Subject: Take-out robot for injection moulding machines

We build automation for injection moulders and sell it through dealers, who fit it to machines of many makes. We now need a top-entry linear robot: three straight axes, and a wrist that turns the gripper from upright to flat. We expect to sell 400 a year. It is a middle-priced product. Cost matters, but a standing moulding machine costs our customers more.

Gripper and moulding together weigh 6 kg, with their centre of mass up to 35 mm in front of the gripper's mounting face. On the machine's centreline that face must work 300 to 650 mm from the fixed platen's face, and 550 mm below the platen's top. The moulding is then laid flat on a conveyor centred 1,100 mm to the side. We need top speeds of 2.8 m/s sideways, 3.5 m/s vertically and 1.2 m/s away from the platen, a quarter turn in 0.6 s, and positions that repeat within 0.2 mm. Grippers use two vacuum circuits and one air-driven sprue gripper. A setter must be able to change them with hand tools, and they must go on one way only.

The robot stands on the fixed platen, on four M16 screws to Euromap 18: 490 mm apart, in rows 35 and 105 mm behind the platen's face. It talks to the machine through Euromap 67. Supply is 400 V three-phase, with a mean draw of 1,000 W at most, and air at 6 bar. Please stay under 250 kg, 2.4 m above the platen's top and 2.3 m along the sideways travel.

ISO 10218-1 applies. A controller fault at full speed must not wreck the robot. A power cut must not drop the arm or the moulding, and loss of air must not let the wrist swing. Shops run three shifts at up to 40 °C.

**Design reasoning**

**What the reach and speed ask for**

The brief gives working points, so the strokes follow from them with some room for setting: 1,600 mm sideways, 500 mm away from the platen and 1,000 mm vertically. The loads come from starting and stopping. With payload and rotor inertia I estimate the moving masses at 80 kg for the traverse, 42 kg for the demoulding stroke and 25.5 kg for the lift, whose weight is about 215 N. At 3.3 m/s the traverse carries ½ × 80 × 3.3² = 436 J. Stopping that safely shapes the robot more than carrying 6 kg does.

**One fixed beam on another**

The traverse beam lies across the platen and overhangs toward the conveyor, with the cabinet behind that end. A carriage on it carries the demoulding beam, and a head runs along that beam with the vertical arm.

The demoulding beam could instead slide through the carriage with the arm at its tip. It would then back out by at least 350 mm, at 651 to 851 mm above the platen, straight into the cabinet, which reaches higher than that. A fixed beam with a moving head avoids this.

A telescopic arm would save headroom, but it adds a second guide and drive to the lifted mass. A one-piece arm of 1,600 mm tops out at 2.16 m with its buffer, so the 2.4 m limit allows it.

All three axes use racks. A belt on the lift would be lighter, but if it broke, the motor's brake could no longer hold the arm.

**Motors, ratios and thrust**

Traverse and lift share a 1.07 kW servo of 2.39 N·m; the demoulding axis has 400 W and 1.27 N·m. Gearing losses are taken as 5 %, and peak torque as three times the lasting one.

- Traverse: 5:1 and a 60 mm pinion give 2.39 × 5 × 0.95 / 0.030 = 378 N, 1,134 N at peak. Starting at 8.6 m/s² takes 80 × 8.6 = 690 N. At 3.3 m/s the motor turns at 5,250 of 6,000 rpm.
- Demoulding: 5:1 and a 40.5 mm pinion give 298 N, 894 N at peak. Starting at 3.6 m/s² takes 151 N. At 1.4 m/s the motor turns at 3,300 of 3,500 rpm.
- Lift: 3:1 and a 45 mm pinion give 303 N, 909 N at peak. Starting upward at 17 m/s² takes 25.5 × 17 + 215 = 649 N. At 4.1 m/s the motor turns at 5,220 rpm. With 5:1 even the required 3.5 m/s would need 7,430 rpm.

The traverse could also run at 3:1, but its brake would then stop it at only 4 m/s². From 3.3 m/s that takes 1.36 m of a 1.6 m stroke.

Size 20 rails guide traverse and lift, and size 15 rails the head.

**Stopping a runaway before the end**

Shock absorbers at every end are the obvious answer. Taking 436 J in 30 mm at 80 % efficiency means 18 kN. The end plate's lug is 64 × 15 mm, loaded 58 mm above its screws, and would see about 435 MPa. S235 yields at 235.

So the speed is taken out earlier. A safe motion monitor, separate from the controller, reads each encoder and cuts torque and drops the brakes when an axis comes too near its buffer for its speed. The traverse brake gives 3.2 × 5 / 0.030 = 533 N, or 6.7 m/s²; the monitor counts on 6.5. Polyurethane buffers take the rest. At 1 J/cm³ the 40 × 40 mm ones hold 50 J and the 20 × 25 mm ones 8 J. The traverse buffers sit in 28 mm notches in the carriage plate, which shortens the beam.

The bottom of the lift is different. The brake gives 427 N, only 212 N more than the arm's weight. Stopping ½ × 25.5 × 4.1² = 214 J would take 1.01 m, more than the stroke. A hydraulic absorber of 300 J and 40 mm stroke catches the arm there. With the motor still pushing, 259 J at 80 % efficiency gives 8.1 kN. At the demoulding beam's root, 0.73 m away, that is 5.9 kN·m and roughly 60 MPa. Other parts fail first. The motor's push takes 0.9 kN off the blow on the head. With the head far out, the rest lifts the rear traverse rail with 7.2 × 0.75 / 0.17 = 32 kN. That is 8 kN on each of about four M5 screws, which in class 8.8 are tightened to about 7 kN and yield near 9, so the rail lifts off its seat. The arm stops at (8,100 − 909 − 215) / 25.5 = 274 m/s², and a full load held upright twists the wrist with 6 × (9.81 + 274) × 0.059 = 100 N·m. Before release the lift needs a stronger brake, or rail fixing and wrist must be made to bear this.

**Stiff where it stands, light where it moves**

The pedestal is two folded 4 mm shells of S235 between thick plates. The plates are cut at 25 mm and milled to 24 mm after welding, so that weld distortion doesn't tilt the beam. The demoulding beam is a laser-welded steel box of 62 × 200 mm, also milled after welding at the seats of rails, rack and feet.

The traverse beam (220 × 150 mm, 6063-T6) and the arm (60 mm square, 6061-T6) are extrusions. At 400 robots a year they use about 790 m and 640 m of profile, which justifies dies. The beam's section includes T-slots, a channel for the energy chain and closed chambers. Milling is left to the seats and the cable openings.

Carriage plate and head plate are cut from aluminium plate. The seats and holes in their faces are milled in one set-up each, because they set the axes square. Racks are C45, hardened at the teeth; pinions are case-hardened 16MnCr5. The hoods of carriage and head are 2 mm folded aluminium.

**A quarter turn from a straight cylinder**

A 40 mm air cylinder pushes a round rack into a toothed sector of 15.75 mm pitch radius. At 6 bar it gives 754 N, or 11.9 N·m before losses and about 10 N·m after them. The gripper's face is 24 mm from the pivot, so the load's lever is 59 mm. Upright, with the lift starting at 17 m/s², it asks 6 × (9.81 + 17) × 0.059 = 9.5 N·m. The controller therefore holds the lift to 17 m/s² in that position. Locked set screws end the swing at 0 and 90°.

The tool plate has four M6 threads and two dowels at unequal heights, so a gripper fits one way only.

**What happens when power or air fails**

The brakes are spring-applied. The flip valve vents at rest, and a pilot check valve on the cylinder holds its piston. The sprue gripper's valve stays where it was, and the vacuum valves are normally open, so the ejectors run on.

Without air the ejectors stop, and the cups would lose their vacuum and drop a moulding. Each ejector therefore has a check valve that holds the vacuum in its line. It has a release valve as well, or the cups wouldn't let go over the conveyor.

In a power cut during a fast descent, the brake alone could let the arm run on to the hydraulic absorber, and the jolt could pull a moulding off the cups. The motor's shorted windings may brake too weakly to prevent that. A capacitor module therefore carries the 24 V supply's 5 A for 0.5 s, so that the motor can stop the arm under control. At 17 m/s² that takes 4.1 / 17 = 0.24 s, and the brake closes 0.03 s later. The arm itself feeds the amplifiers meanwhile: 649 N at 4.1 m/s gives back 2.7 kW at first, before losses.

The three amplifiers share one DC link, so one axis can use another's braking energy. Energy chains of 125 mm bend radius carry the 11 mm motor cables, which bend there at 10 cable diameters or more. A bus node in the valve box on the arm keeps the last chain down to one cable and one air tube.

**Building and servicing it**

Pedestal, beam, rails and rack come first, then the carriage with its pinion, the demoulding beam and the head plate. The arm runs in from above and hangs on an M8 screw through the head plate while its drive is fitted. The same screw holds it when the drive is changed later. Wrist, cabinet, chains and hoods follow. Each rack has an oiler and each guide block a grease nipple.

**Check against the brief**

- Payload 6 kg: met on thrust. Not shown on wrist torque: only about 5 % is to spare at a full 6 bar, on assumed losses. Unless tests prove more, the limit on lift acceleration must drop to 13 m/s², which asks 8.1 N·m and still allows 3.5 m/s. The two 22 mm cups drawn pull with 61 N at 0.8 bar. Upright they hold a moulding by friction only, which at a coefficient of 0.5 is 1.1 kg at 17 m/s²; heavier mouldings need more cups.
- Distance from the platen: met, 266 to 766 mm at the tool face.
- Depth: met, the pivot goes 620 mm below the platen's top.
- Conveyor: met, 1,306 mm to the side; the arm also passes the centreline by 294 mm.
- Speeds: met, 3.3 m/s sideways, 1.4 m/s away from the platen and 4.1 m/s vertically, or with a full load held upright 4.0 m/s at 17 m/s² and 3.6 m/s at 13 m/s². Motor heating over a real cycle is to be tested.
- Quarter turn: set for 0.5 s, to be tested.
- Repeatability of 0.2 mm: to be tested.
- Gripper circuits, one-way fit and change with a hex key: met.
- Euromap 18 and 67, 400 V, 6 bar: met. Mean draw of 1,000 W: to be tested.
- Mass: estimated at 205 to 220 kg, to be weighed.
- Height: met, 2.16 m, or 2.18 m with the buffer of the upward stroke squeezed. Length: met, about 2.08 m with the arm at its limit.
- Controller fault and ISO 10218-1: designed for, but missed at the bottom of the lift until brake, or rail fixing and wrist, are changed; then to be tested at every stop.
- Power cut: met at rest, by brakes and valves. From a fast descent, motor and brake need 0.27 s, or 0.31 s at 13 m/s², of the 0.5 s that the capacitor module lasts; this stop, and whether the gripper then keeps the moulding, are to be tested.
- Wrist on loss of air: met at rest by the check valve, as a full load upright asks 3.5 of about 10 N·m. In mid-turn the trapped air lets the wrist run on, so a rod lock must be added.
- 40 °C and three shifts: a filtered fan cools the cabinet, and racks and guides can be lubricated; both to be tested.
- Cost: not costed; this must be done before release.

These weak spots stay open. A runaway together with a failed brake would crush the polyurethane buffers, so the brakes are tested at each start; whether that is enough, the risk assessment must show. At peak thrust the traverse pinion loads its shaft with 1,134 / cos 20° = 1,207 N, while the gearbox is ordered for 1,000 N; the supplier must confirm that as a short peak before release. Otherwise the amplifier must hold the thrust to 930 N.

One I don't accept untested: when the air fails, leaky cups lose their vacuum in spite of the check valves, and in time drop the moulding. No robot may ship until tests have shown how long they hold.

design.py (build123d, millimetres) builds the pieces and their assembly, and ends with product, the parts list, where each made piece names the folder of its shop programs. Its other words: bodies: what moves as one, the first standing still; joins: how the copies of a body hold; joints: a tree, each at 0 in the pose drawn; holds_by: the pair that keeps a setting, or hand, or load; stops: copies that meet at the end of a range; couples: gears, screws, belts and cables; cables: drawn only; order: each copy with the way it comes from, and how far; show: about six seconds of the product at work; stands: false if it is held, hung or bolted down; mounted: what a wall, door or bench holds; slings: cloth or cord fast to two bodies; edge: stands at a table's edge; yearly: how many are made in a year; spec: the ratings, loads, sizes and flows of such a product; drives: what moves each axis; tools: tool points with their payload; unit: two parts of one bought reducer or screw. Part 1 of 5:

FILE: design.py
"""Top-entry linear robot for injection moulding machines, 6 kg: traverse, demoulding and vertical axes with a pneumatic flip wrist.

x points from the traverse beam toward the mould, y runs along the beam, z = 0 is the top of the fixed platen.
"""

import functools
import math

from build123d import *


X, Y, Z = Vector(1, 0, 0), Vector(0, 1, 0), Vector(0, 0, 1)
SIDES = (-1, 1)

# Threads: pitch, clearance hole, head diameter and counterbore of socket screws
PITCH = {3: 0.5, 4: 0.7, 5: 0.8, 6: 1, 8: 1.25, 10: 1.5, 16: 2}
CLEAR = {3: 3.4, 4: 4.5, 5: 5.5, 6: 6.6, 8: 9, 10: 11, 16: 18}
HEAD_D = {3: 5.5, 4: 7, 5: 8.5, 6: 10, 8: 13, 10: 16, 16: 24}
COUNTERBORE = {4: 8, 5: 9.5, 6: 11}
CLINCH_HOLE = {4: 5.4, 5: 6.4}
STANDOFF_HOLE = {3: 4.2, 4: 7.1, 5: 7.1}
PANEL_HOLE = 20.5  # for M20 x 1.5 glands and sockets
LEAD_IN = 0.5
NOTCH_R = 5.5  # inside corners of milled plates
SHEET = 2  # hoods, duct, valve box and cabinet tub
SEAM = 0.5  # gap at a folded corner

TRAVERSE = (-720, 880)
DEMOULD = (-285, 215)
LIFT = (-940, 60)
RUN_OUT = 5
FLIP = 90
JAW_STROKE = 6
# Cellular polyurethane buffers: diameter, length, stud, stud length. Rails, racks and chains leave room to squeeze each by 70 %
BUFFER, Z_BUFFER = (20, 25, 6, 10), (40, 40, 8, 12)
# The hydraulic buffer that catches the arm: thread, pitch, body length, stroke; its rod, button and lock nut
Y_BUFFER_D, Y_BUFFER_PITCH, Y_BUFFER_L, Y_BUFFER_STROKE = 25, 1.5, 138, 40
Y_BUFFER_ROD, Y_BUFFER_BUTTON, Y_BUFFER_NUT = 8, (20, 10), (30, 8)
# The motion monitor cuts torque and drops the brakes when an axis passes its limit or top speed, or heads for a buffer
# that is nearer than it goes in this time (ms) and then needs to stop at this rate (m/s2)
APPROACH = {"Z": (40, 6.5), "X": (70, 7.5), "Y": (50, 25)}

# Profile rails and ball blocks, sizes 15 and 20: rail width and height, its screw, block width, length, top and underside, block holes
RAIL = {15: (15, 15, 4), 20: (20, 17.5, 5)}
RAIL_SEAT = {15: 9.7, 20: 9}  # height of the screw's seat
BLOCK = {15: (34, 61, 28, 4.3), 20: (44, 77, 30, 4.6)}
BLOCK_HOLES = {15: (26, 26), 20: (36, 32)}
RAIL_PITCH = 60
SEAT_PLAY = 0.04  # in the width of a groove or pocket that holds a rail or block sideways

# Gearboxes, size 60, and the pinions on them
GEARBOX_D, GEARBOX_BODY, GEARBOX_L = 60, 47, 71.5
PILOT_D, PILOT_CIRCLE = 40, 52
SHAFT_D, SHAFT_END, SHAFT_COLLAR = 14, 35, 5
KEY_W, KEYWAY_TOP, KEYWAY_R = 5, 9.3, 0.5
HUB_D, HUB_L, HUB_R, PINION_L = 24, 17, 1, 36
RECESS_D, RECESS_DEPTH, RECESS_R = 21, 5.5, 0.5
BACKLASH = 0.1
PINION = {"Z": (2, 30), "X": (1.5, 27), "Y": (1.5, 30)}  # module, teeth
RATIO = {"Z": 5, "X": 5, "Y": 3}
# Servo motors with brakes: flange, pilot, bolt circle, shaft, shaft length, body length, lasting torque
MOTOR = {"Z": (80, 70, 90, 19, 35, 145, 2.39), "X": (60, 50, 70, 14, 30, 127, 1.27), "Y": (80, 70, 90, 19, 35, 145, 2.39)}
MOTOR_EAR, ENCODER_CAP = 8, (50, 22)
CLAMP_SCREW = (13.2, 4, 58)  # seat of the screw across the clamping hub's slit
PITCH_R = {axis: m * z / 2 for axis, (m, z) in PINION.items()}
RACK_SIDE = {"Z": 20, "X": 15, "Y": 15}
RACK_TEETH = {"Z": 270, "X": 121, "Y": 235}
RACK_L = {axis: RACK_TEETH[axis] * math.pi * PINION[axis][0] for axis in PINION}
RACK_HOLES = {"Z": (14, 125), "X": (6, 100), "Y": (10, 115)}  # count, pitch
RACK_HOLE_BACK = {"Z": 8, "X": 6}
# A wick oiler on each rack: its reservoir and neck, and how far the felt reaches from the seat
OILER, OILER_NECK, FELT_D, FELT_REACH = (18, 22), 20, 6, 28.5

# Pedestal
FOOT_PLATE_T, FACING = 24, 1  # faces that carry an axis are milled after welding, by this much
BASE_W, BASE_L = 170, 670
PEDESTAL_X, PEDESTAL_W, PEDESTAL_L, PEDESTAL_H, PEDESTAL_WALL = 25, 110, 440, 402, 4
PEDESTAL_OPENING = (70, 380)
FLANGE_W, FLANGE_L = 200, 580
JACK_SPOTS, JACK_TRAVEL = [(i * 60, j * 305) for i in SIDES for j in SIDES], 6
PLATEN_GRID = 35  # Euromap 18: rows one and three pitches behind the platen's face, seven each side of its middle
PLATEN_SPOTS = [(BASE_W / 2 - k * PLATEN_GRID, s * 7 * PLATEN_GRID) for k in (1, 3) for s in SIDES]  # for four M16 x 55
SLOT_X = 80
FLANGE_SPOTS = [(i * SLOT_X, j * y) for i in SIDES for j in SIDES for y in (242, 272)]

# Traverse beam
BEAM_Z = 2 * FOOT_PLATE_T + PEDESTAL_H
BEAM_W, BEAM_H, BEAM_Y = 220, 150, (-1370, 610)
BEAM_MID = sum(BEAM_Y) / 2
CHANNEL_X, CHANNEL_FLOOR, CHANNEL_FLOOR_T = (-63, 41), 68, 8
GROOVE_Z, GROOVE_W, GROOVE_DEPTH = [136 - 15 * k for k in range(6)], 6, 3
SLOT_THROAT, SLOT_W, SLOT_LIP, SLOT_ROOF = 12, 19, 8, 17  # T-slot 12 to DIN 650
PAD_T, BEAM_WEB, BEAM_SKIN = 14, 5, 6
Z_RAIL_X, Z_RAIL_L = 85, 1960
SHOULDER_W, SHOULDER_H = 4, 2.5
END_T, END_LUG_X, END_LUG_H, END_DIP_Z = 15, -46, 210, 90
END_SPOTS = [(i * x, z) for i in SIDES for x, z in ((90, 132), (60, 16))]
END_LASHING = {6: (-84, 192), 8: (-60, 162)}  # threads for the transport's cover and straps
CAM_X, CAM_T, CAM_H, CAM_Z, CAM_L = 35.5, 3, 25, 122, 900  # marks the set-down zone
CAM_BLOCK = (25, 45, 66)
CAM_CLAMP_T = 6
CAM_SPOTS = [(i * 13, j * 24) for i in SIDES for j in SIDES]
BEAM_PORT_Y, BEAM_PORT_Z, PORT_D, PORT_DEPTH = -800, 40, 42, 60  # cable way from the cabinet
FLOOR_OPENING_Y, FLOOR_OPENING, FLOOR_OPENING_R = -175, (78, 90), 12
CABLE_OPENING = (48, 28, 6)  # in sheet, with an edge grommet

# Cabinet; x runs from the beam's rear face
CABINET_Y, CABINET_RISE, CABINET_L = -1060, 2, 646
TUB_D, TUB_REAR_X, TUB_LEDGE, TUB_END_H = 416, -393, 14, 186
CABINET_T = 1.5
CABINET_SEAM_Z = 152
CABINET_LINE = [(-4, CABINET_SEAM_Z), (-4, 348), (-57, 429), (-318, 338), (-388, CABINET_SEAM_Z)]
LIP, LID_SKIRT = 25, 48
LID_SCREW_Y = (-280, 0, 280)
LOCK_SPOT = (-232, 170)
VENT_MID, VENT_SLOT, VENT_PITCH = (-206, 47), (58, 8), (71, 17)
CABINET_RAIL, CABINET_RAIL_Z = (8, 30), 137
CABINET_SPOTS = [(y, 12) for y in (-285, -95, 95, 205)]
CABINET_RAIL_SPOTS = [(y, CABINET_RAIL_Z) for y in (-285, -95, 95, 285)]
MOUNT_X, MOUNT_SIZE, MOUNT_Z, MOUNT_T = -208, (324, 590), 10, 3
MOUNT_SPOTS = [(MOUNT_X + i * 150, y) for i in SIDES for y in (-283, 0, 283)]
LUG, LUG_T = 16, 3
EARTH_SPOT, TUB_EARTH_SPOT, HOOD_EARTH_Y, HOOD_EARTH_IN = (-100, 225), (-22, 165), 240, 70
BEAM_EARTH_SPOT, BEAM_EARTH_WINDOW = (150, 70), (54, 24, 6)  # on the beam, through the tub's front wall
LOCK_WASHER_T, EARTH_LUG_T, EARTH_LUG_L, EARTH_BARREL = 0.6, 0.8, 18, 5
# Units on the mounting plate: length, width, height and the middle of each
UNITS = {"Servo amplifier": ((190, 55, 170), [(-200, -240), (-200, -172), (-200, -104)]),
         "Braking resistor": ((165, 30, 60), [(-200, -48)]),
         "Controller": ((190, 70, 130), [(-200, 20)]),
         "Power supply": ((125, 50, 125), [(-270, 95)]),
         "Motion monitor": ((100, 45, 115), [(-120, 95)]),
         "Safety relay": ((100, 45, 115), [(-245, 155)]),
         "Contactor": ((70, 45, 85), [(-125, 155)]),
         "Line filter": ((150, 40, 70), [(-220, 210)]),
         "Terminal strip": ((150, 26, 45), [(-220, 255)]),
         "Capacitor module": ((40, 120, 100), [(-333, -138)])}  # its lugs lie between those of the amplifiers
PLUGS = {"Servo amplifier": 4, "Braking resistor": 1, "Controller": 4, "Power supply": 2, "Motion monitor": 4, "Safety relay": 2, "Contactor": 2, "Line filter": 2, "Terminal strip": 8, "Capacitor module": 1, "Valve terminal": 4, "Ejector": 2}
# Far wall of the cabinet
FAN_SPOT, FAN_SIZE, FAN_HOLES = (-330, 85), (80, 25), 71.5
EUROMAP_SPOT, EUROMAP_CUT, EUROMAP_HOLES = (-245, 85), (48, 74), (42, 92)  # bulkhead housing size 32 A
SWITCH_BODY, SWITCH_HOLES, SWITCH_KNOB = (48, 50), 36, 30
SWITCH_SPOT, PENDANT_SPOT, GLAND_SPOT, AIR_SPOT = (-170, 95), (-105, 110), (-105, 55), (-45, 85)

# Carriage
CARRIAGE_Y, CARRIAGE_W, CARRIAGE_L, CARRIAGE_T = -460, 218, 346, 20
CARRIAGE_Z = BEAM_Z + BEAM_H + BLOCK[20][2]
Z_BLOCK_Y = 105
Z_BUFFER_Y = BEAM_Y[1] - CARRIAGE_Y - TRAVERSE[1] - RUN_OUT - Z_BUFFER[1]  # the buffers' seats, in notches that let the end plates' lugs in
LUG_NOTCH_X, LUG_NOTCH_Z = (44, 112), 36
Z_OILER_SPOT, Z_OILER_SEAT = (43.5, 83), (20, 2)
Z_PINION_SPOT = (CHANNEL_X[1] + PINION["Z"][0] - PITCH_R["Z"], 128)
Z_SEAT_D, Z_SEAT_DEPTH = GEARBOX_D + 2, 8
Z_RACK_MID = CARRIAGE_Y + Z_PINION_SPOT[1] + sum(TRAVERSE) / 2
ZONE_SWITCH_SPOT = (CAM_X, -85)
LOOP_NOTCH_X = (-48, 31)
HOOD_SCREW_X = {-1: (45, 100), 1: (-90, -30, 30)}  # near and far side
HOOD_LINE = [(125, -2), (125, 135), (-35, 318), (-98, 308), (-98, 66)]
HOOD_SEAM_Y, HOOD_NOTCH_Z = 18, 224
HOOD_WINDOW = (52, 80, 196)  # front edge, sill, top; open below for the chain's loop
CAP_SCREW_Y, CAP_SKIRT = (-140, -20, 55, 140), 52

# Demoulding beam
XBEAM_Y, XBEAM_W, XBEAM_H, XBEAM_WALL, XBEAM_X = -485, 60, 200, 4, (-88, 901)
FOOT_PROUD = 1  # of the foot bars' milled faces, under the beam
XBEAM_Z = CARRIAGE_Z + CARRIAGE_T + FOOT_PROUD + XBEAM_H / 2
FACE_PROUD = 2  # of the face, over the rails' milled seats; each rail bears on its seat's inner edge
X_RAIL_Z, X_RAIL_MID, X_RAIL_L = 88, 510, 760
RAIL_SEAT_X, RAIL_SEAT_W, RAIL_SEAT_R = 115, 24, 8.5
RAIL_SEAT_Z = X_RAIL_Z + (RAIL_SEAT_W - RAIL[15][0]) / 2
WINDOW, WINDOW_R, WINDOW_PLAY, LINER_WALL = (70, 110), 12, 0.4, 2
WINDOW_X = [804 - 105 * k for k in range(4)]  # the inner two
ROOT_WINDOW = (-18, 42)  # cable way
X_RACK_BACK, X_RACK_SEAT, X_RACK_SEAT_Y = 30, (40, 0.5), 48  # the milled seat's width and depth, and its middle
FOOT_BAR = (190, 30, 15)
FOOT_BAR_X, FOOT_SCREW_X, FOOT_DOWEL_X = 8, (-80, 0, 80), -40
STOP_L, STOP_HOLES = 42, 23
X_STOP_W, X_STOP_H, X_BUFFER_H = 42, 20, 11
Y_STOP_W, Y_STOP_H, Y_STOP_BORE, Y_BUFFER_SPOT = 35, 20, 17, (-4, 14)
Y_TOP_STOP, Y_TOP_STOP_X, Y_TOP_STOP_HOLES, Y_TOP_STOP_SEAT, Y_TOP_BUFFER_H = (64, 40, 60), 10, (44, 22), 12, 40
Y_TOP_STOP_FOOT, Y_TOP_STOP_POST = 18, 30  # height of the foot and thickness of the post
Y_TOP_DOWELS = [(s * 11, s * 11) for s in SIDES]
TRAY_X, TRAY_W, TRAY_H = (130, 800), 80, 30
TRAY_BAR, TRAY_BAR_X = (30, 140, 15), (250, 655)
TRAY_BAR_HOLES, TRAY_SCREW_Y = (16, 42), 126

# Head; x from the arm's axis, y from the head plate's outer face, z from the demoulding beam's middle
ARM_X, ARM_W = 615, 60
HEAD_T, HEAD_X, HEAD_BOTTOM = 15, (-165, 38), -115
HEAD_Y = XBEAM_Y - BLOCK[15][2] - HEAD_T
TOWER_X, TOWER_TOP, TAB_X, TAB_BOTTOM = -12, 205, -20, -137
X_BLOCK_X, Y_BLOCK_Z, Y_RAIL_X = (0, -120), (0, 155), 12
Y_BLOCK_POCKET = (88, 2)  # length and depth
ARM_GAP = BLOCK[20][2] - Y_BLOCK_POCKET[1]
STRIKER, STRIKER_SCREWS = (42, 38, 10), 24
SERVICE_PIN_Z, SERVICE_LIFT = -128, 50  # at this lift an M8 x 50 through the tab holds the arm while its drive is off
Y_OILER_Z, X_OILER_SPOT = 118, (-70, 87)
DOG_X, DOG_SIZE, DOG_SCREWS = -28, (28, 24, 28), 14
Y_DOG_X, Y_DOG_SIZE, Y_DOG_SCREWS = -6, (14, 24, 30), 14
DECK_Z, DECK_T, DECK_X, DECK_Y = 130, 12, (-160, 38), (-40, 156)
DECK_SCREW_X, DECK_DOWEL_X = (-148, -110, -72, -36), (-129, -91)
X_PINION_SPOT = (-115, XBEAM_Y - HEAD_Y + X_RACK_BACK + RACK_SIDE["X"] - PINION["X"][0] + PITCH_R["X"])
X_RACK_MID = ARM_X + X_PINION_SPOT[0] + sum(DEMOULD) / 2
Y_PINION_Y, Y_PINION_Z = -ARM_GAP + RACK_SIDE["Y"] - PINION["Y"][0] + PITCH_R["Y"], 185
MOUNT_FACE_X, Y_MOUNT_T, Y_MOUNT_W, Y_MOUNT_FOOT, Y_MOUNT_SCREW = -54, 12, 64, (92, 18), 39
CLEAR_SWITCH_SPOT = (-7, -58)
WINDOW_SWITCH_SPOT = (-55, -35)  # it reads the edges of the demoulding beam's windows
X_STOP_X = [ARM_X + DOG_X + end + s * (RUN_OUT + DOG_SIZE[0] / 2 + BUFFER[1] + STOP_L / 2) for s, end in zip(SIDES, DEMOULD)]
COWL_X, COWL_Y, COWL_Z = (-275, 40), (-72, 165), (-125, 246)
COWL_BEAM, COWL_KNEE, COWL_SLOT_X, COWL_SLOT_Y = (18, 122), (14, 128), -34, 38
FRONT_SCREW_Z, DECK_FRONT_SCREW_Y, REAR_SCREW_Z, SPACER_SPOTS = (-50, 50, 185), 140, (-50, -10), [(-48, 118), (-48, 50)]
BAND_H, BAND_SCREW_Z = 46, 225
BAND_SIDE_X, BAND_REAR_Y = (-220, -20), (-40, 120)
CAP_TOP = COWL_Z[1] + 2 * SHEET
LID_X, LID_Y, LID_H, LID_NOTCH = (-245, 25), (-62, 152), 24, (-42, 42)
LID_SPOTS = [(-230, -47), (-230, 137), (8, 137), (-58, -47)]

# Vertical arm; z from the tube's lower end
ARM_Y, ARM_Z, ARM_L = HEAD_Y - ARM_GAP - ARM_W / 2, 442, 1600
ARM_WALL, ARM_R = (3.5, 7), 2
ARM_FOOT = (66, 6)
Y_RAIL_MID, Y_RAIL_L, RAIL_LIP = 830, 1320, (3, 2.5)  # the rail lies between two lips of the extrusion
Y_RACK_X, Y_RACK_MID = -21.5, XBEAM_Z + Y_PINION_Z - ARM_Z - sum(LIFT) / 2
Y_STOP_Z = (XBEAM_Z + TAB_BOTTOM - ARM_Z - LIFT[1] - RUN_OUT - BUFFER[1] - STOP_L / 2,
            XBEAM_Z + TOWER_TOP + STRIKER[2] - ARM_Z - LIFT[0] + RUN_OUT + Y_BUFFER_BUTTON[1] + Y_BUFFER_STROKE + Y_TOP_STOP[0] / 2)
ARM_CAM, ARM_CAM_HOLES, ARM_CAM_SINK = (10, 3, 130), (-40, 40), 6.8
CLEAR_LIFTS = (-10, -30, 10, 30)  # where the arm counts as clear of the mould: the cam is set to suit the gripper, here for the first
DUCT_Z, DUCT_FRONT, DUCT_LAP, DUCT_BEVEL = (270, 666), -72, 10, 14
DUCT_SCREW_Y, DUCT_SCREW_Z = -26.5, (304, 458, 612)
PANEL_X, PANEL_Z, PANEL_T, PANEL_LEDGE = (-108, 30), (82, 215), 4, 46
PANEL_SPOTS = [(-16, 112), (-16, 200), (16, 200)]
COUPLING_X, COUPLING_Y = [-98 + 17 * k for k in range(6)], -62
SOCKET_SPOT = (-58, 140)
PANEL_UNITS = {"Sensor box": ((44, 24, 20), [(-68, 190)]), "Vacuum switch": ((28, 26, 22), [(14, 124)])}
BOX_X, BOX_FRONT, BOX_Z, BOX_BEVEL = (-178, 32), -138, (668, 1008), 24
BOX_SPOTS = [(x, z) for x in (-6, 16) for z in (705, 970)]
BOX_COVER_X = (-160, -20)
BOX_UNITS = {"Valve terminal": ((110, 60, 55), [(-103, 745)]), "Ejector": ((80, 20, 35), [(-115, 810), (-115, 842)])}
BOARD, BOARD_SPOT, BOARD_HOLES, BOARD_T, BOARD_RISE = (110, 80), (-115, 925), (100, 70), 1.6, 8
BOARD_TERMINALS, TERMINAL_H = {"bus": (-28, 32), "valves": (-27, -32), "release": (0, -32), "tool": (28, -32), "switches": (44, -15), "vacuum": (44, 15)}, 9

# Energy chains: outer height, outer width, bend radius, link pitch
CHAIN = {"Z": (50, 66, 125, 56), "X": (50, 46, 125, 56), "Y": (35, 50, 55, 40)}
CHAIN_WALL, CHAIN_SKIN = 8, 1.5
CHAIN_HOLES, CHAIN_HOLE_END, CHAIN_FOOT, CHAIN_FOOT_L = 20, 27, 3, 35
Z_LOOP, Z_CHAIN_X, Z_CHAIN_END = -910, -8.5, -230
X_LOOP, X_CHAIN_Y, X_CHAIN_END, X_CHAIN_HEAD = 770, 87, 545, -30
Y_LOOP, Y_CHAIN_X, Y_CHAIN_Y = 1580, -135, -30
BRACKET_T, BRACKET_W, BRACKET_LEG, BRACKET_FOOT = 4, 50, 56, 36
BRACKET_LEG_HOLE, BRACKET_FOOT_HOLE, BRACKET_FOOT_HOLES = 42, 24, 30
Z_BRACKET_LEG, Z_BRACKET_HOLE = 21, 13
CHAIN_STANDS = BRACKET_LEG_HOLE - CHAIN_HOLE_END
X_CHAIN_PAD = XBEAM_Z - XBEAM_H / 2 + SHEET + 2 * CHAIN["X"][2] - (XBEAM_Z + DECK_Z + DECK_T)

# Wrist; z from the cylinder's lower face
CYLINDER_W, CYLINDER_L, CYLINDER_HOLES, CYLINDER_BORE, CYLINDER_STROKE = 54.5, 75, 38, 40, 30  # ISO 21287
ROD_D, ROD_IN, ROD_OUT = 12, 7, 33.5  # drawn in, and as it stands; two stop screws end the swing before the piston meets a cap
PORT_Z, THROTTLE_Z, CHECK_VALVE = (12, 63), (26.5, 48.5), (16, 10, 69)
PORT_THREAD, PORT_PITCH, PORT_L, PASSAGE_D = 9.7, 0.907, 5.5, 2.5  # G1/8
SECTOR_M, SECTOR_TEETH, SECTOR_W, SECTOR_FLAT = 1.5, 21, 22, 9.5
SECTOR_SCREWS, SECTOR_DOWEL_DEPTH = (13, 14), 6.5  # along the pivot and across it; the dowels stand between the screws
SECTOR_R = SECTOR_M * SECTOR_TEETH / 2
ROUND_RACK_D, ROUND_RACK_L, ROUND_RACK_PITCH_X, STUD_L = 16, 41, 6, 12
PIVOT_X, PIVOT_Z, PIVOT_D, PIVOT_NOSE = ROUND_RACK_PITCH_X + SECTOR_R, -41, 8, 9
PIVOT_L, PIVOT_PLAY, PIVOT_GRIP = 57, 0.04, 0.02  # the pin's play in its bushes, and its press in the sector
HOUSING_REAR, HOUSING_W, HOUSING_STEP = -28, 54, (-13, -42)
POCKET_X, POCKET_Z, POCKET_SIZE, POCKET_R, POCKET_DEPTH = 17, -19, 20, 3.5, 14
SLOT_END, SECTOR_SLOT_W, SECTOR_SLOT_DEPTH, STUD_SLOT_R = -2, SECTOR_W + 0.2, 28, 2.7
BUSH_D, BUSH_FLANGE = 12, (16, 2)
FLIP_STOP_X, UPRIGHT_STOP_Z, FLIP_PIN_OUT = -20, 29, 3
PLATE_BACK, PLATE_T, PLATE_Z, PLATE_BEVEL, PLATE_PAD, PLATE_SCREW_SEAT = 11.25, 13, (-53, 41), 4, 21, 7
TOOL_SPOTS = [(i * 18, z) for i in SIDES for z in (-2, -44)]  # tool face: four M6, and two 5 mm dowels that let a gripper on one way only
TOOL_DOWELS = [(-18, -23), (18, -19)]
TOOL_FACE = PLATE_BACK + PLATE_T

# Gripper; from the pivot
TOOL_BLOCK_T, TOOL_BLOCK_Z = 22, (-55, 8)
GRIP_X = TOOL_FACE + TOOL_BLOCK_T
BAR, CROSSBAR_L, CROSSBAR_Z, CROSSBAR_SCREW_Y = 20, 74, -45, 7
HOLDER_D, HOLDER_Z, HOLDER_SCREW_X, HOLDER_BORE_X, HOLDER_PASSAGE = 25, (-69, -5), 7, 18, 54
KEY_WAY = 11
REACH_L, REACH_Z, REACH_SCREW = 46, -15, 5
NIPPER = (26, 32, 53)

# Frames of the links
ON_BEAM = Pos(0, 0, BEAM_Z)
ON_CABINET = Pos(-BEAM_W / 2, CABINET_Y, BEAM_Z + CABINET_RISE)
ON_CARRIAGE = Pos(0, CARRIAGE_Y, CARRIAGE_Z)
ON_XBEAM = Pos(0, XBEAM_Y, XBEAM_Z)
ON_HEAD = Pos(ARM_X, HEAD_Y, XBEAM_Z)
ON_ARM = Pos(ARM_X, ARM_Y, ARM_Z)
ON_WRIST = ON_ARM * Pos(0, 0, -ARM_FOOT[1] - CYLINDER_L)
ON_PIVOT = ON_WRIST * Pos(PIVOT_X, 0, PIVOT_Z)


# ---------------------------------------------------------------- Features

def row(count, pitch, middle=0):
    return [middle + pitch * (k - (count - 1) / 2) for k in range(count)]


def corners(length, width, a=0, b=0):
    return [(a + i * length / 2, b + j * width / 2) for i in SIDES for j in SIDES]


def on_circle(d):
    return corners(d / math.sqrt(2), d / math.sqrt(2))


def rail_holes(length, middle=0):
    return row(int((length - 40) // RAIL_PITCH) + 1, RAIL_PITCH, middle)


def toward(a, b, distance):
    """The point that lies at distance from a on the way to b."""
    share = distance / math.dist(a, b)
    return tuple(p + share * (q - p) for p, q in zip(a, b))


def facing(way, points):
    """Places on a face whose outward normal is way."""
    return [Plane(p, z_dir=way).location for p in points]


def block(x, y, z, mode=Mode.ADD):
    with Locations((sum(x) / 2, sum(y) / 2, sum(z) / 2)):
        Box(abs(x[1] - x[0]), abs(y[1] - y[0]), abs(z[1] - z[0]), mode=mode)


def boss(d, height, way, points):
    with Locations(*facing(way, points)):
        Cylinder(d / 2, height, align=(Align.CENTER, Align.CENTER, Align.MIN))


def turned(outline):
    """A solid of revolution about z from (radius, z) corners."""
    return Solid.revolve(Face(Wire.make_polygon([(r, 0, z) for r, z in outline])), 360, Axis.Z)


def sink(outline, way, points):
    with Locations(*facing(way, points)):
        add(turned([(0, 0), *outline, (0, outline[-1][1])] if outline[-1][0] else [(0, 0), *outline]), mode=Mode.SUBTRACT)


def drill(d, depth, way, points, lead_in=0):
    mouth = [(d / 2 + lead_in, 0), (d / 2, -lead_in)] if lead_in else [(d / 2, 0)]
    sink([*mouth, (d / 2, -depth)], way, points)


def drill_blind(d, depth, way, points):
    sink([(d / 2, 0), (d / 2, -depth), (0, -depth - 0.3 * d)], way, points)


def tap(d, depth, way, points):
    """A blind thread, drilled three pitches deeper."""
    core, end = d - PITCH[d], depth + 3 * PITCH[d]
    sink([(d / 2, 0), (d / 2, -depth), (core / 2, -depth), (core / 2, -end), (0, -end - 0.3 * core)], way, points)


def counterbore(d, seat, depth, way, points):
    sink([(COUNTERBORE[d] / 2, 0), (COUNTERBORE[d] / 2, -seat), (CLEAR[d] / 2, -seat), (CLEAR[d] / 2, -depth)], way, points)


def opening(width, height, radius, depth, plane):
    """A window with round corners through a wall whose outer face lies on plane."""
    outline = Face(Wire.make_rect(width, height))
    add(Solid.extrude(plane * outline.fillet_2d(radius, outline.vertices()), plane.z_dir * -depth), mode=Mode.SUBTRACT)


def circles(part, d):
    """The part's round edges of that diameter, level by level along z."""
    return part.edges().filter_by(GeomType.CIRCLE).filter_by(lambda edge: abs(edge.radius - d / 2) < 1e-3).group_by(Axis.Z)


def sides(points):
    return list(zip(points, [*points[1:], points[0]]))


def normal(wall):
    return sum((a.cross(b) for a, b in sides(wall)), Vector()).normalized()


def inset(wall, distances):
    """The wall with each of its sides moved inward by its own distance."""
    up = normal(wall)
    lines = [(a + up.cross((b - a).normalized()) * s, (b - a).normalized()) for (a, b), s in zip(sides(wall), distances)]
    return [p + u * ((q - p).cross(v).dot(up) / u.cross(v).dot(up)) for (p, u), (q, v) in zip([lines[-1], *lines], lines)]


def shared_side(wall, other):
    for i, (a, b) in enumerate(sides(wall)):
        way = (b - a).normalized()
        for j, ends in enumerate(sides(other)):
            spots = sorted((p - a).dot(way) for p in ends)
            if all((p - a).cross(way).length < 1e-4 for p in ends) and min(spots[1], (b - a).length) - max(spots[0], 0) > 1:
                return i, j


def folded(thickness, *walls, inside=None):
    """A folded sheet from the outer corners of its walls. Each wall hangs on the first that it shares a side with, by a bend of one thickness inside radius unless one is given."""
    inside = inside or thickness
    walls = [[Vector(p) for p in wall] for wall in walls]
    middle = sum((p for wall in walls for p in wall), Vector()) / sum(map(len, walls))
    if normal(walls[0]).dot(middle - walls[0][0]) > 0:
        walls[0].reverse()
    setbacks, bends = [[0] * len(wall) for wall in walls], []
    for k, wall in enumerate(walls[1:], 1):
        on = next(n for n in range(k) if shared_side(walls[n], wall))
        i, j = shared_side(walls[on], wall)
        (a, b), (c, d) = sides(walls[on])[i], sides(wall)[j]
        if (b - a).dot(d - c) > 0:
            wall.reverse()
            i, j = shared_side(walls[on], wall)
        angle = math.copysign(normal(walls[on]).get_angle(normal(wall)), normal(walls[on]).cross(normal(wall)).dot(b - a))
        radius = inside + thickness if angle > 0 else -inside
        setbacks[on][i] = setbacks[k][j] = radius * math.tan(math.radians(angle / 2))
        bends.append((on, i, k, j, angle, radius))
    flats = [inset(wall, back) for wall, back in zip(walls, setbacks)]
    solids = [Solid.extrude(Face(Wire.make_polygon(flat)), normal(flat) * -thickness) for flat in flats]
    for on, i, k, j, angle, radius in bends:
        (a, b), (c, d), out = sides(flats[on])[i], sides(flats[k])[j], normal(flats[on])
        way = (b - a).normalized()
        start, end = a + way * max(0, (d - a).dot(way)), a + way * min((b - a).length, (c - a).dot(way))
        edge = Face(Wire.make_polygon([start, end, end - out * thickness, start - out * thickness]))
        solids.append(Solid.revolve(edge, abs(angle), Axis(start - out * radius, way if angle > 0 else -way)))
    return solids[0].fuse(*solids[1:], tol=1e-4).clean()


def strip(a, b, y0, y1):
    """A wall along y between two (x, z) points."""
    return [(a[0], y0, a[1]), (a[0], y1, a[1]), (b[0], y1, b[1]), (b[0], y0, b[1])]


def cheek(outline, y):
    """A wall across y from (x, z) corners."""
    return [(x, y, z) for x, z in outline]


def upright(a, b, z0, z1):
    """A wall along z between two (x, y) points."""
    return [(*a, z0), (*b, z0), (*b, z1), (*a, z1)]


def outside(line, distance):
    """An (x, z) line that bends one way, moved outward."""
    wall = [Vector(x, 0, z) for x, z in line]
    return [(p.X, p.Z) for p in inset(wall, [-distance] * (len(wall) - 1) + [0])]


def slope_normal(a, b):
    """Outward normal of the wall between two points of such a line."""
    return Vector(b[1] - a[1], 0, a[0] - b[0]).normalized()


def gear_outline(module, teeth):
    """Involute teeth, 20 degrees, with one tooth on +x."""
    pressure, pitch_r = math.radians(20), module * teeth / 2
    base, tip, root = pitch_r * math.cos(pressure), pitch_r + module, pitch_r - 1.25 * module
    involute = lambda angle: math.tan(angle) - angle
    half = lambda r: (math.pi * module / 2 - BACKLASH) / (2 * pitch_r) + involute(pressure) - involute(math.acos(base / r))
    foot, fillet_w, edges = root + 0.3 * module, 0.25 * module / root, []
    start = max(base, foot + 0.1 * module)
    for k in range(teeth):
        spot = lambda r, angle: Vector(r, 0, 0).rotate(Axis.Z, math.degrees(angle) + 360 * k / teeth)
        for s in SIDES:
            edges.append(Edge.make_three_point_arc(*(spot(r, s * half(r)) for r in (start, pitch_r, tip))))
            edges += Wire.make_polygon([spot(start, s * half(start)), spot(foot, s * half(start)), spot(root, s * (half(start) + fillet_w))], close=False).edges()
        edges.append(Edge.make_three_point_arc(spot(tip, -half(tip)), spot(tip, 0), spot(tip, half(tip))))
        gap = half(start) + fillet_w
        edges.append(Edge.make_line(spot(root, gap), spot(root, 2 * math.pi / teeth - gap)))
    return Face(Wire(edges))


def rack_gaps(module, top, middles):
    """The corners of the tooth gaps along a rack whose tips lie at top."""
    lean = math.tan(math.radians(20)) * module
    mouth, floor = math.pi * module / 4 + lean, math.pi * module / 4 - 1.25 * lean
    return [p for s in middles for p in ((s - mouth, top), (s - floor, top - 2.25 * module), (s + floor, top - 2.25 * module), (s + mouth, top))]


def gearbox_seat(depth, way, centre):
    """Pilot bore and four screw holes for a size 60 planetary gearbox."""
    seat = Plane(centre, z_dir=way)
    drill(PILOT_D, depth, way, [centre], LEAD_IN)
    drill(CLEAR[5], depth, way, [seat.from_local_coords(p) for p in on_circle(PILOT_CIRCLE)])


def lug_spots(units):
    return [(a + i * (size[0] + LUG) / 2, b) for size, spots in units.values() for a, b in spots for i in SIDES]


# ---------------------------------------------------------------- Pedestal and traverse beam

def make_base_plate():
    with BuildPart() as part:
        with BuildSketch():
            RectangleRounded(BASE_W, BASE_L, 5)
            RectangleRounded(*PEDESTAL_OPENING, 15, mode=Mode.SUBTRACT)
        extrude(amount=FOOT_PLATE_T)
        drill(16, FOOT_PLATE_T, Z, [(x, y, FOOT_PLATE_T) for x, y in JACK_SPOTS])
        drill(CLEAR[16], FOOT_PLATE_T, Z, [(x, y, FOOT_PLATE_T) for x, y in PLATEN_SPOTS])
    return part.part


def make_pedestal_shell():
    """One half of the column; the seams run down its narrow sides."""
    x, y = PEDESTAL_W / 2, PEDESTAL_L / 2
    with BuildPart() as part:
        add(folded(PEDESTAL_WALL, upright((x, -y), (x, y), 0, PEDESTAL_H), *(upright((x, s * y), (0, s * y), 0, PEDESTAL_H) for s in SIDES)))
    return part.part


def make_top_flange():
    with BuildPart() as part:
        with BuildSketch():
            RectangleRounded(FLANGE_W, FLANGE_L, 5)
            with Locations((PEDESTAL_X, 0)):
                RectangleRounded(*PEDESTAL_OPENING, 15, mode=Mode.SUBTRACT)
        extrude(amount=FOOT_PLATE_T)
        drill(CLEAR[10], FOOT_PLATE_T, Z, [(x, y, FOOT_PLATE_T) for x, y in FLANGE_SPOTS])
    return part.part


def beam_section(stock=0):
    """Outline and hollows of the extrusion as (x, z); stock is left on the seats of rails and rack."""
    w, top, (rear, front) = BEAM_W / 2, BEAM_H + stock, CHANNEL_X
    shoulder, cam, ledge = Z_RAIL_X + RAIL[20][0] / 2, CAM_T / 2 + 0.2, CAM_X - 4.5
    slot = lambda x: [(x + s * half, z) for s, half, z in ((-1, SLOT_THROAT / 2, 0), (-1, SLOT_THROAT / 2, SLOT_LIP), (-1, SLOT_W / 2, SLOT_LIP), (-1, SLOT_W / 2, SLOT_ROOF), (1, SLOT_W / 2, SLOT_ROOF), (1, SLOT_W / 2, SLOT_LIP), (1, SLOT_THROAT / 2, SLOT_LIP), (1, SLOT_THROAT / 2, 0))]
    grooves = [p for z in GROOVE_Z[::-1] for p in ((w, z - GROOVE_W / 2), (w - GROOVE_DEPTH, z - GROOVE_W / 2), (w - GROOVE_DEPTH, z + GROOVE_W / 2), (w, z + GROOVE_W / 2))]
    outline = [(-w, 0), *slot(-SLOT_X), *slot(SLOT_X), (w, 0), *grooves, (w, BEAM_H),
               (shoulder + SHOULDER_W, BEAM_H), (shoulder + SHOULDER_W, BEAM_H + SHOULDER_H), (shoulder - stock, BEAM_H + SHOULDER_H), (shoulder - stock, top), (front, top),
               (front, CAM_Z + 8), (CAM_X + cam, CAM_Z + 8), (CAM_X + cam, CAM_Z), (CAM_X - cam, CAM_Z), (CAM_X - cam, CAM_Z + 8), (ledge, CAM_Z + 8), (ledge, CAM_Z - 4), (front, CAM_Z - 10),
               (front, CHANNEL_FLOOR), (rear, CHANNEL_FLOOR), (rear, top), (-w, top)]
    pad, roof, web, skin = BEAM_H - PAD_T, CHANNEL_FLOOR - CHANNEL_FLOOR_T, BEAM_WEB, BEAM_SKIN
    hollows = [[(front + web, 26), (70, 26), (74, 21), (w - 8, 21), (w - 8, 122), (82, 122), (76, pad), (front + web, pad)],
               [(-w + skin, 21), (rear - web, 21), (rear - web, pad), (-76, pad), (-82, 122), (-w + skin, 122)],
               [(-50, skin), (front, skin), (front, roof), (rear, roof), (rear, 26), (-50, 26)]]
    return outline, hollows


def make_traverse_beam():
    outline, hollows = beam_section()
    with BuildPart() as part:
        with BuildSketch(Plane.XZ.offset(-BEAM_Y[1])):
            Polygon(*outline, align=None)
            for hollow in hollows:
                Polygon(*hollow, align=None, mode=Mode.SUBTRACT)
        extrude(amount=BEAM_Y[1] - BEAM_Y[0])
        tap(5, 13, Z, [(s * Z_RAIL_X, y, BEAM_H) for s in SIDES for y in rail_holes(Z_RAIL_L, BEAM_MID)])
        drill(6, PAD_T, Z, [(CHANNEL_X[1] + RACK_SIDE["Z"] - RACK_HOLE_BACK["Z"], y, BEAM_H) for y in row(*RACK_HOLES["Z"], Z_RACK_MID)])
        for way, y in zip((-Y, Y), BEAM_Y):
            tap(8, 18, way, [(x, y, z) for x, z in END_SPOTS])
        tap(6, 12, -X, [(-BEAM_W / 2, CABINET_Y + y, CABINET_RISE + z) for y, z in (*CABINET_SPOTS, *CABINET_RAIL_SPOTS)])
        drill(5, BEAM_SKIN, -X, [(-BEAM_W / 2, CABINET_Y + BEAM_EARTH_SPOT[0], CABINET_RISE + BEAM_EARTH_SPOT[1])])
        drill(PORT_D, PORT_DEPTH, -X, [(-BEAM_W / 2, BEAM_PORT_Y, BEAM_PORT_Z)])
        opening(*FLOOR_OPENING, FLOOR_OPENING_R, CHANNEL_FLOOR_T, Plane((Z_CHAIN_X, FLOOR_OPENING_Y, CHANNEL_FLOOR), X, Z))
        drill(4, CHANNEL_FLOOR_T, Z, [(x, Z_CHAIN_END - CHAIN_HOLE_END, CHANNEL_FLOOR) for x in row(2, CHAIN_HOLES, Z_CHAIN_X)])
    return part.part


def make_end_plate():
    """Closes each end of the beam; the carriage's buffer meets the lug. Its inner face is y = 0."""
    w, top, notch, cam = BEAM_W / 2, BEAM_H + 2, SLOT_THROAT, CAM_X + CAM_T / 2
    with BuildPart() as part:
        with BuildSketch(Plane.XZ) as outline:
            # the dip beside the lug passes the zone cam, and the chain's loop at the end of the stroke
            Polygon((-w, 0), (w, 0), (w, top), (cam, top), (cam, END_DIP_Z), (END_LUG_X, END_DIP_Z), (END_LUG_X, END_LUG_H), (-w, END_LUG_H), align=None)
            fillet(outline.vertices().filter_by_position(Axis.Y, END_DIP_Z, END_LUG_H), 3)
            with Locations((0, 45)):
                RectangleRounded(76, 20, 3, mode=Mode.SUBTRACT)
            with Locations(*[(s * (SLOT_X + 2), 0) for s in SIDES]):
                RectangleRounded(notch, 2 * SLOT_ROOF + 8, 3, mode=Mode.SUBTRACT)
        extrude(amount=END_T)
        drill(CLEAR[8], END_T, Y, [(x, 0, z) for x, z in END_SPOTS])
        for d, (x, z) in END_LASHING.items():
            drill(d, END_T, Y, [(x, 0, z)])
    return part.part


def make_cam_holder():
    with BuildPart() as part:
        with BuildSketch(Plane.YZ):
            Rectangle(*CAM_BLOCK[1:])
        extrude(amount=CAM_BLOCK[0])
        drill(CLEAR[5], CAM_BLOCK[0], -X, [(0, y, z) for y, z in CAM_SPOTS])
    return part.part


def make_cam_clamp():
    with BuildPart() as part:
        with BuildSketch(Plane.YZ):
            RectangleRounded(CAM_BLOCK[1] - 4, CAM_BLOCK[2], 3)
        extrude(amount=CAM_CLAMP_T)
        drill(5, CAM_CLAMP_T, -X, [(0, y, z) for y, z in CAM_SPOTS])
    return part.part


def make_zone_cam():
    """Stands in the beam's groove as far as the set-down zone goes."""
    _, width, height = CAM_BLOCK
    low, high = (CAM_H - height) / 2, (CAM_H + height) / 2
    with BuildPart() as part:
        with BuildSketch(Plane.YZ):
            Polygon((0, low), (width - 2, low), (width - 2, 0), (CAM_L, 0), (CAM_L, CAM_H - 5), (CAM_L - 15, CAM_H), (width - 2, CAM_H), (width - 2, high), (0, high), align=None)
            with Locations(*[(width / 2 + y, CAM_H / 2 + z) for y, z in CAM_SPOTS]):
                Circle(CLEAR[5] / 2, mode=Mode.SUBTRACT)
        extrude(amount=CAM_T / 2, both=True)
    return part.part


def rack(axis):
    """Along x about its middle, teeth toward +z, back on z = 0. Its screws' play sets the backlash; the flanks are oiled by a wick, and stay as hardened"""
    module, side, half = PINION[axis][0], RACK_SIDE[axis], RACK_L[axis] / 2
    with BuildPart() as part:
        with BuildSketch(Plane.XZ):
            Polygon((half, side), (half, 0), (-half, 0), (-half, side), *rack_gaps(module, side, row(RACK_TEETH[axis], math.pi * module)), align=None)
        extrude(amount=side / 2, both=True)
        if axis == "Y":
            tap(4, 6.5, -Z, [(x, 0, 0) for x in row(*RACK_HOLES[axis])])
        else:
            drill(CLEAR[6 if axis == "Z" else 4], side, Y, [(x, side / 2, RACK_HOLE_BACK[axis]) for x in row(*RACK_HOLES[axis])])
    return part.part


def make_z_rack():
    return rack("Z")


def make_x_rack():
    return rack("X")


def make_y_rack():
    return rack("Y")


def pinion(axis):
    """Teeth from z = 0, hub above them; the end washer lies in the recess."""
    with BuildPart() as part:
        with BuildSketch():
            add(gear_outline(*PINION[axis]))
        extrude(amount=PINION_L - HUB_L)
        add(turned([(0, PINION_L - HUB_L), (HUB_D / 2, PINION_L - HUB_L), (HUB_D / 2, PINION_L - LEAD_IN), (HUB_D / 2 - LEAD_IN, PINION_L), (0, PINION_L)]))
        fillet(circles(part, HUB_D)[0], HUB_R)
        drill(SHAFT_D, PINION_L, Z, [(0, 0, PINION_L)], LEAD_IN)
        drill(RECESS_D, RECESS_DEPTH, -Z, [(0, 0, 0)], LEAD_IN)
        fillet(circles(part, RECESS_D)[-1], RECESS_R)
        opening(KEYWAY_TOP, KEY_W, KEYWAY_R, PINION_L, Plane((KEYWAY_TOP / 2, 0, PINION_L), X, Z))  # for a DIN 6885 key, 5 x 5
    return part.part


def make_z_pinion():
    return pinion("Z")


def make_x_pinion():
    return pinion("X")


def make_y_pinion():
    return pinion("Y")


# ---------------------------------------------------------------- Cabinet

def fan_slots():
    with BuildSketch(mode=Mode.PRIVATE) as slots:
        for y in row(7, 9.5):
            with Locations((0, y)):
                SlotOverall(round(2 * math.sqrt(36 ** 2 - y ** 2)), 6)
    return slots.sketch


def make_cabinet_tub():
    """Its four upright seams are welded, so that the end walls carry the floor. The hood's back stands on the rear ledge."""
    y, top, gap = CABINET_L / 2, CABINET_SEAM_Z, SHEET + SEAM
    rear, brim, step = (-TUB_D, 0), (TUB_REAR_X, top), -SHEET - CABINET_RAIL[0]
    end = [(-gap, 0), (-gap, top), (step, top), (step, TUB_END_H), (-369, TUB_END_H), (-382, top), (TUB_REAR_X + gap, top), (-TUB_D + gap, 0)]
    with BuildPart() as part:
        add(folded(SHEET, strip((0, 0), rear, -y, y), strip((0, 0), (0, top), -y, y), strip(rear, brim, -y, y), *(cheek(end, s * y) for s in SIDES),
                   strip(brim, (TUB_REAR_X + TUB_LEDGE, top), gap - y, y - gap)))
        drill(CLEAR[6], SHEET, X, [(0, a, z) for a, z in (*CABINET_SPOTS, *CABINET_RAIL_SPOTS)])
        opening(*BEAM_EARTH_WINDOW, SHEET, Plane((0, BEAM_EARTH_SPOT[0] + BEAM_EARTH_WINDOW[0] / 2 - BEAM_EARTH_WINDOW[1] / 2, BEAM_EARTH_SPOT[1]), Y, X))
        drill(PORT_D, SHEET, X, [(0, BEAM_PORT_Y - CABINET_Y, BEAM_PORT_Z - CABINET_RISE)])
        drill(STANDOFF_HOLE[5], SHEET, -Z, [(a, b, 0) for a, b in MOUNT_SPOTS])
        drill(5, SHEET, -Z, [(*TUB_EARTH_SPOT, 0)])
        for s in SIDES:
            drill(CLINCH_HOLE[5], SHEET, Y * s, [(LOCK_SPOT[0], s * y, LOCK_SPOT[1])])
        with BuildSketch(Plane.XZ.offset(y)):
            with Locations(VENT_MID), GridLocations(*VENT_PITCH, 4, 4):
                SlotOverall(*VENT_SLOT)
        extrude(amount=-SHEET, mode=Mode.SUBTRACT)
        # fan, machine socket, main switch, pendant socket, mains and air
        with BuildSketch(Plane.XZ.offset(-y)):
            add(fan_slots().moved(Pos(*FAN_SPOT)))
            with Locations(EUROMAP_SPOT):
                RectangleRounded(*EUROMAP_CUT, 3)
        extrude(amount=SHEET, mode=Mode.SUBTRACT)
        drill(CLEAR[4], SHEET, Y, [(x, y, z) for x, z in corners(FAN_HOLES, FAN_HOLES, *FAN_SPOT)])
        drill(CLINCH_HOLE[4], SHEET, Y, [(x, y, z) for x, z in corners(*EUROMAP_HOLES, *EUROMAP_SPOT)])
        drill(PANEL_HOLE, SHEET, Y, [(x, y, z) for x, z in (PENDANT_SPOT, GLAND_SPOT, AIR_SPOT)])
        drill(SWITCH_KNOB + 1, SHEET, Y, [(SWITCH_SPOT[0], y, SWITCH_SPOT[1])])
        drill(CLEAR[4], SHEET, Y, [(x, y, z) for x, z in corners(SWITCH_HOLES, SWITCH_HOLES, *SWITCH_SPOT)])
    return part.part


def make_cabinet_rail():
    """Welded to the tub's front and end walls: it hangs the end walls on the beam's upper screws, and the hood's front edge stands on it.."""
    with BuildPart() as part:
        with BuildSketch(Plane.XZ):
            Rectangle(*CABINET_RAIL, align=(Align.MAX, Align.CENTER))
        extrude(amount=CABINET_L / 2 - SHEET, both=True)
        drill(CLEAR[6], CABINET_RAIL[0], X, [(0, y, 0) for y, _ in CABINET_RAIL_SPOTS])
    return part.part


def lid_screws(y_spots):
    """The lid's screws on the lips of hood and back, under the lid."""
    front, rear = CABINET_LINE[2:4]
    return [[(x, y, z) for y in y_spots] for x, z in (toward(front, rear, LIP - 10), toward(rear, front, LIP - 10))]


LID_NORMAL, BACK_NORMAL = slope_normal(*CABINET_LINE[2:4]), slope_normal(*CABINET_LINE[3:])

LID_EARTH, BACK_EARTH = (Vector(x, HOOD_EARTH_Y, z) for x, z in (toward(CABINET_LINE[3], CABINET_LINE[k], HOOD_EARTH_IN) for k in (2, 4)))


def make_cabinet_hood():
    foot, crease, ridge, eave, _ = CABINET_LINE
    y, inner = CABINET_L / 2 + CABINET_T, CABINET_L / 2 - SEAM
    with BuildPart() as part:
        add(folded(CABINET_T, strip(foot, crease, -y, y), strip(crease, ridge, -inner, inner), strip(ridge, toward(ridge, eave, LIP), -inner, inner),
                   *(cheek([*CABINET_LINE[:2], toward(ridge, crease, 3), toward(eave, CABINET_LINE[4], 3), CABINET_LINE[4]], s * y) for s in SIDES)))
        for s in SIDES:
            drill(CLEAR[5], CABINET_T, Y * s, [(LOCK_SPOT[0], s * y, LOCK_SPOT[1])])
        drill(CLINCH_HOLE[4], CABINET_T, LID_NORMAL, lid_screws(LID_SCREW_Y)[0])
    return part.part


def make_cabinet_back():
    """Spot welded between the hood's end walls."""
    ridge, eave, foot = CABINET_LINE[2:]
    y, inward = CABINET_L / 2, slope_normal(eave, foot) * -LIP
    top, bottom = toward(eave, foot, 32), toward(foot, eave, 48)
    tab = [top, bottom, (bottom[0] + inward.X, bottom[1] + inward.Z), (top[0] + inward.X, top[1] + inward.Z)]
    heel = toward(foot, eave, CABINET_T * BACK_NORMAL.Z / -BACK_NORMAL.X)  # its inner edge stands on the tub's ledge
    with BuildPart() as part:
        add(folded(CABINET_T, strip(eave, heel, -y, y), strip(eave, toward(eave, ridge, LIP), -y + 5, y - 5), *(cheek(tab, s * y) for s in SIDES)))
        drill(CLINCH_HOLE[4], CABINET_T, LID_NORMAL, lid_screws(LID_SCREW_Y)[1])
        drill(5, CABINET_T, BACK_NORMAL, [BACK_EARTH])
    return part.part


def lid(thickness, line, half, skirt):
    """A lid over the middle stretch of a four-point (x, z) line, with skirts at its ends and down its back."""
    crease, ridge, eave, foot = outside(line, thickness)
    front, rear = toward(ridge, crease, skirt), toward(eave, foot, skirt)
    inner = half - thickness - SEAM
    return folded(thickness, strip(ridge, eave, -half, half), strip(eave, rear, -inner, inner), *(cheek([ridge, eave, rear, front], s * half) for s in SIDES))


def make_cabinet_lid():
    with BuildPart() as part:
        add(lid(CABINET_T, CABINET_LINE[1:], CABINET_L / 2 + 2 * CABINET_T, LID_SKIRT))
        drill(CLEAR[4], CABINET_T, -LID_NORMAL, sum(lid_screws(LID_SCREW_Y), []))
        drill(5, CABINET_T, -LID_NORMAL, [LID_EARTH])
    return part.part


def make_mounting_plate():
    with BuildPart() as part:
        with BuildSketch(), Locations((MOUNT_X, 0)):
            RectangleRounded(*MOUNT_SIZE, 6)
        extrude(amount=MOUNT_T)
        drill(CLEAR[5], MOUNT_T, -Z, [(x, y, 0) for x, y in MOUNT_SPOTS])
        drill(CLINCH_HOLE[4], MOUNT_T, -Z, [(x, y, 0) for x, y in lug_spots(UNITS)])
        drill(5, MOUNT_T, -Z, [(*EARTH_SPOT, 0)])
    return part.part


# ---------------------------------------------------------------- Carriage

Z_BLOCK_SPOTS = corners(2 * Z_RAIL_X, 2 * Z_BLOCK_Y)
Z_BLOCK_SCREWS = [p for x, y in Z_BLOCK_SPOTS for p in corners(*BLOCK_HOLES[20][::-1], x, y)]
FOOT_BAR_Y = (XBEAM_Y - CARRIAGE_Y - FACE_PROUD - FOOT_BAR[1] / 2, XBEAM_Y - CARRIAGE_Y + XBEAM_W + FOOT_BAR[1] / 2)
FOOT_HOLE_OUT = 3  # the holes stand off the weld
FOOT_SCREWS = [(FOOT_BAR_X + x, y + s * FOOT_HOLE_OUT) for s, y in zip(SIDES, FOOT_BAR_Y) for x in FOOT_SCREW_X]
FOOT_DOWELS = [(FOOT_BAR_X - s * FOOT_DOWEL_X, y + s * FOOT_HOLE_OUT) for s, y in zip(SIDES, FOOT_BAR_Y)]


def make_carriage_plate():
    t, end = CARRIAGE_T, CARRIAGE_L / 2
    with BuildPart() as part:
        with BuildSketch():
            RectangleRounded(CARRIAGE_W, CARRIAGE_L, 3)
            # notches for the end plates' lugs and, at the near end, the chain's loop
            for s, edge in zip(SIDES, (LOOP_NOTCH_X[1], LUG_NOTCH_X[0])):
                with Locations((edge + s * CARRIAGE_W / 2, s * end)):
                    RectangleRounded(CARRIAGE_W, 2 * (end - Z_BUFFER_Y), 9, mode=Mode.SUBTRACT)
        extrude(amount=t)
        drill(Z_SEAT_D, Z_SEAT_DEPTH, Z, [(*Z_PINION_SPOT, t)], LEAD_IN)
        gearbox_seat(t - Z_SEAT_DEPTH, Z, (*Z_PINION_SPOT, t - Z_SEAT_DEPTH))
        counterbore(5, 6, t, Z, [(x, y, t) for x, y in Z_BLOCK_SCREWS])
        drill(8, t, Z, [(x, y, t) for x, y in (*FOOT_SCREWS, ZONE_SWITCH_SPOT, Z_OILER_SPOT)])
        drill(*Z_OILER_SEAT, Z, [(*Z_OILER_SPOT, t)])
        drill(6, t, Z, [(x, y, t) for x, y in FOOT_DOWELS], LEAD_IN)
        for s in SIDES:
            tap(4, 10, Y * s, [(x, s * end, t / 2) for x in HOOD_SCREW_X[s]])
            tap(8, 14, Y * s, [(s * Z_RAIL_X, s * Z_BUFFER_Y, t / 2)])
    return part.part


HOOD_NORMAL, HOOD_TOP_NORMAL = slope_normal(*HOOD_LINE[1:3]), slope_normal(*HOOD_LINE[2:4])


def cap_screws(y_spots):
    x, z = toward(*HOOD_LINE[2:4], 30)
    return [(x, y, z) for y in y_spots]
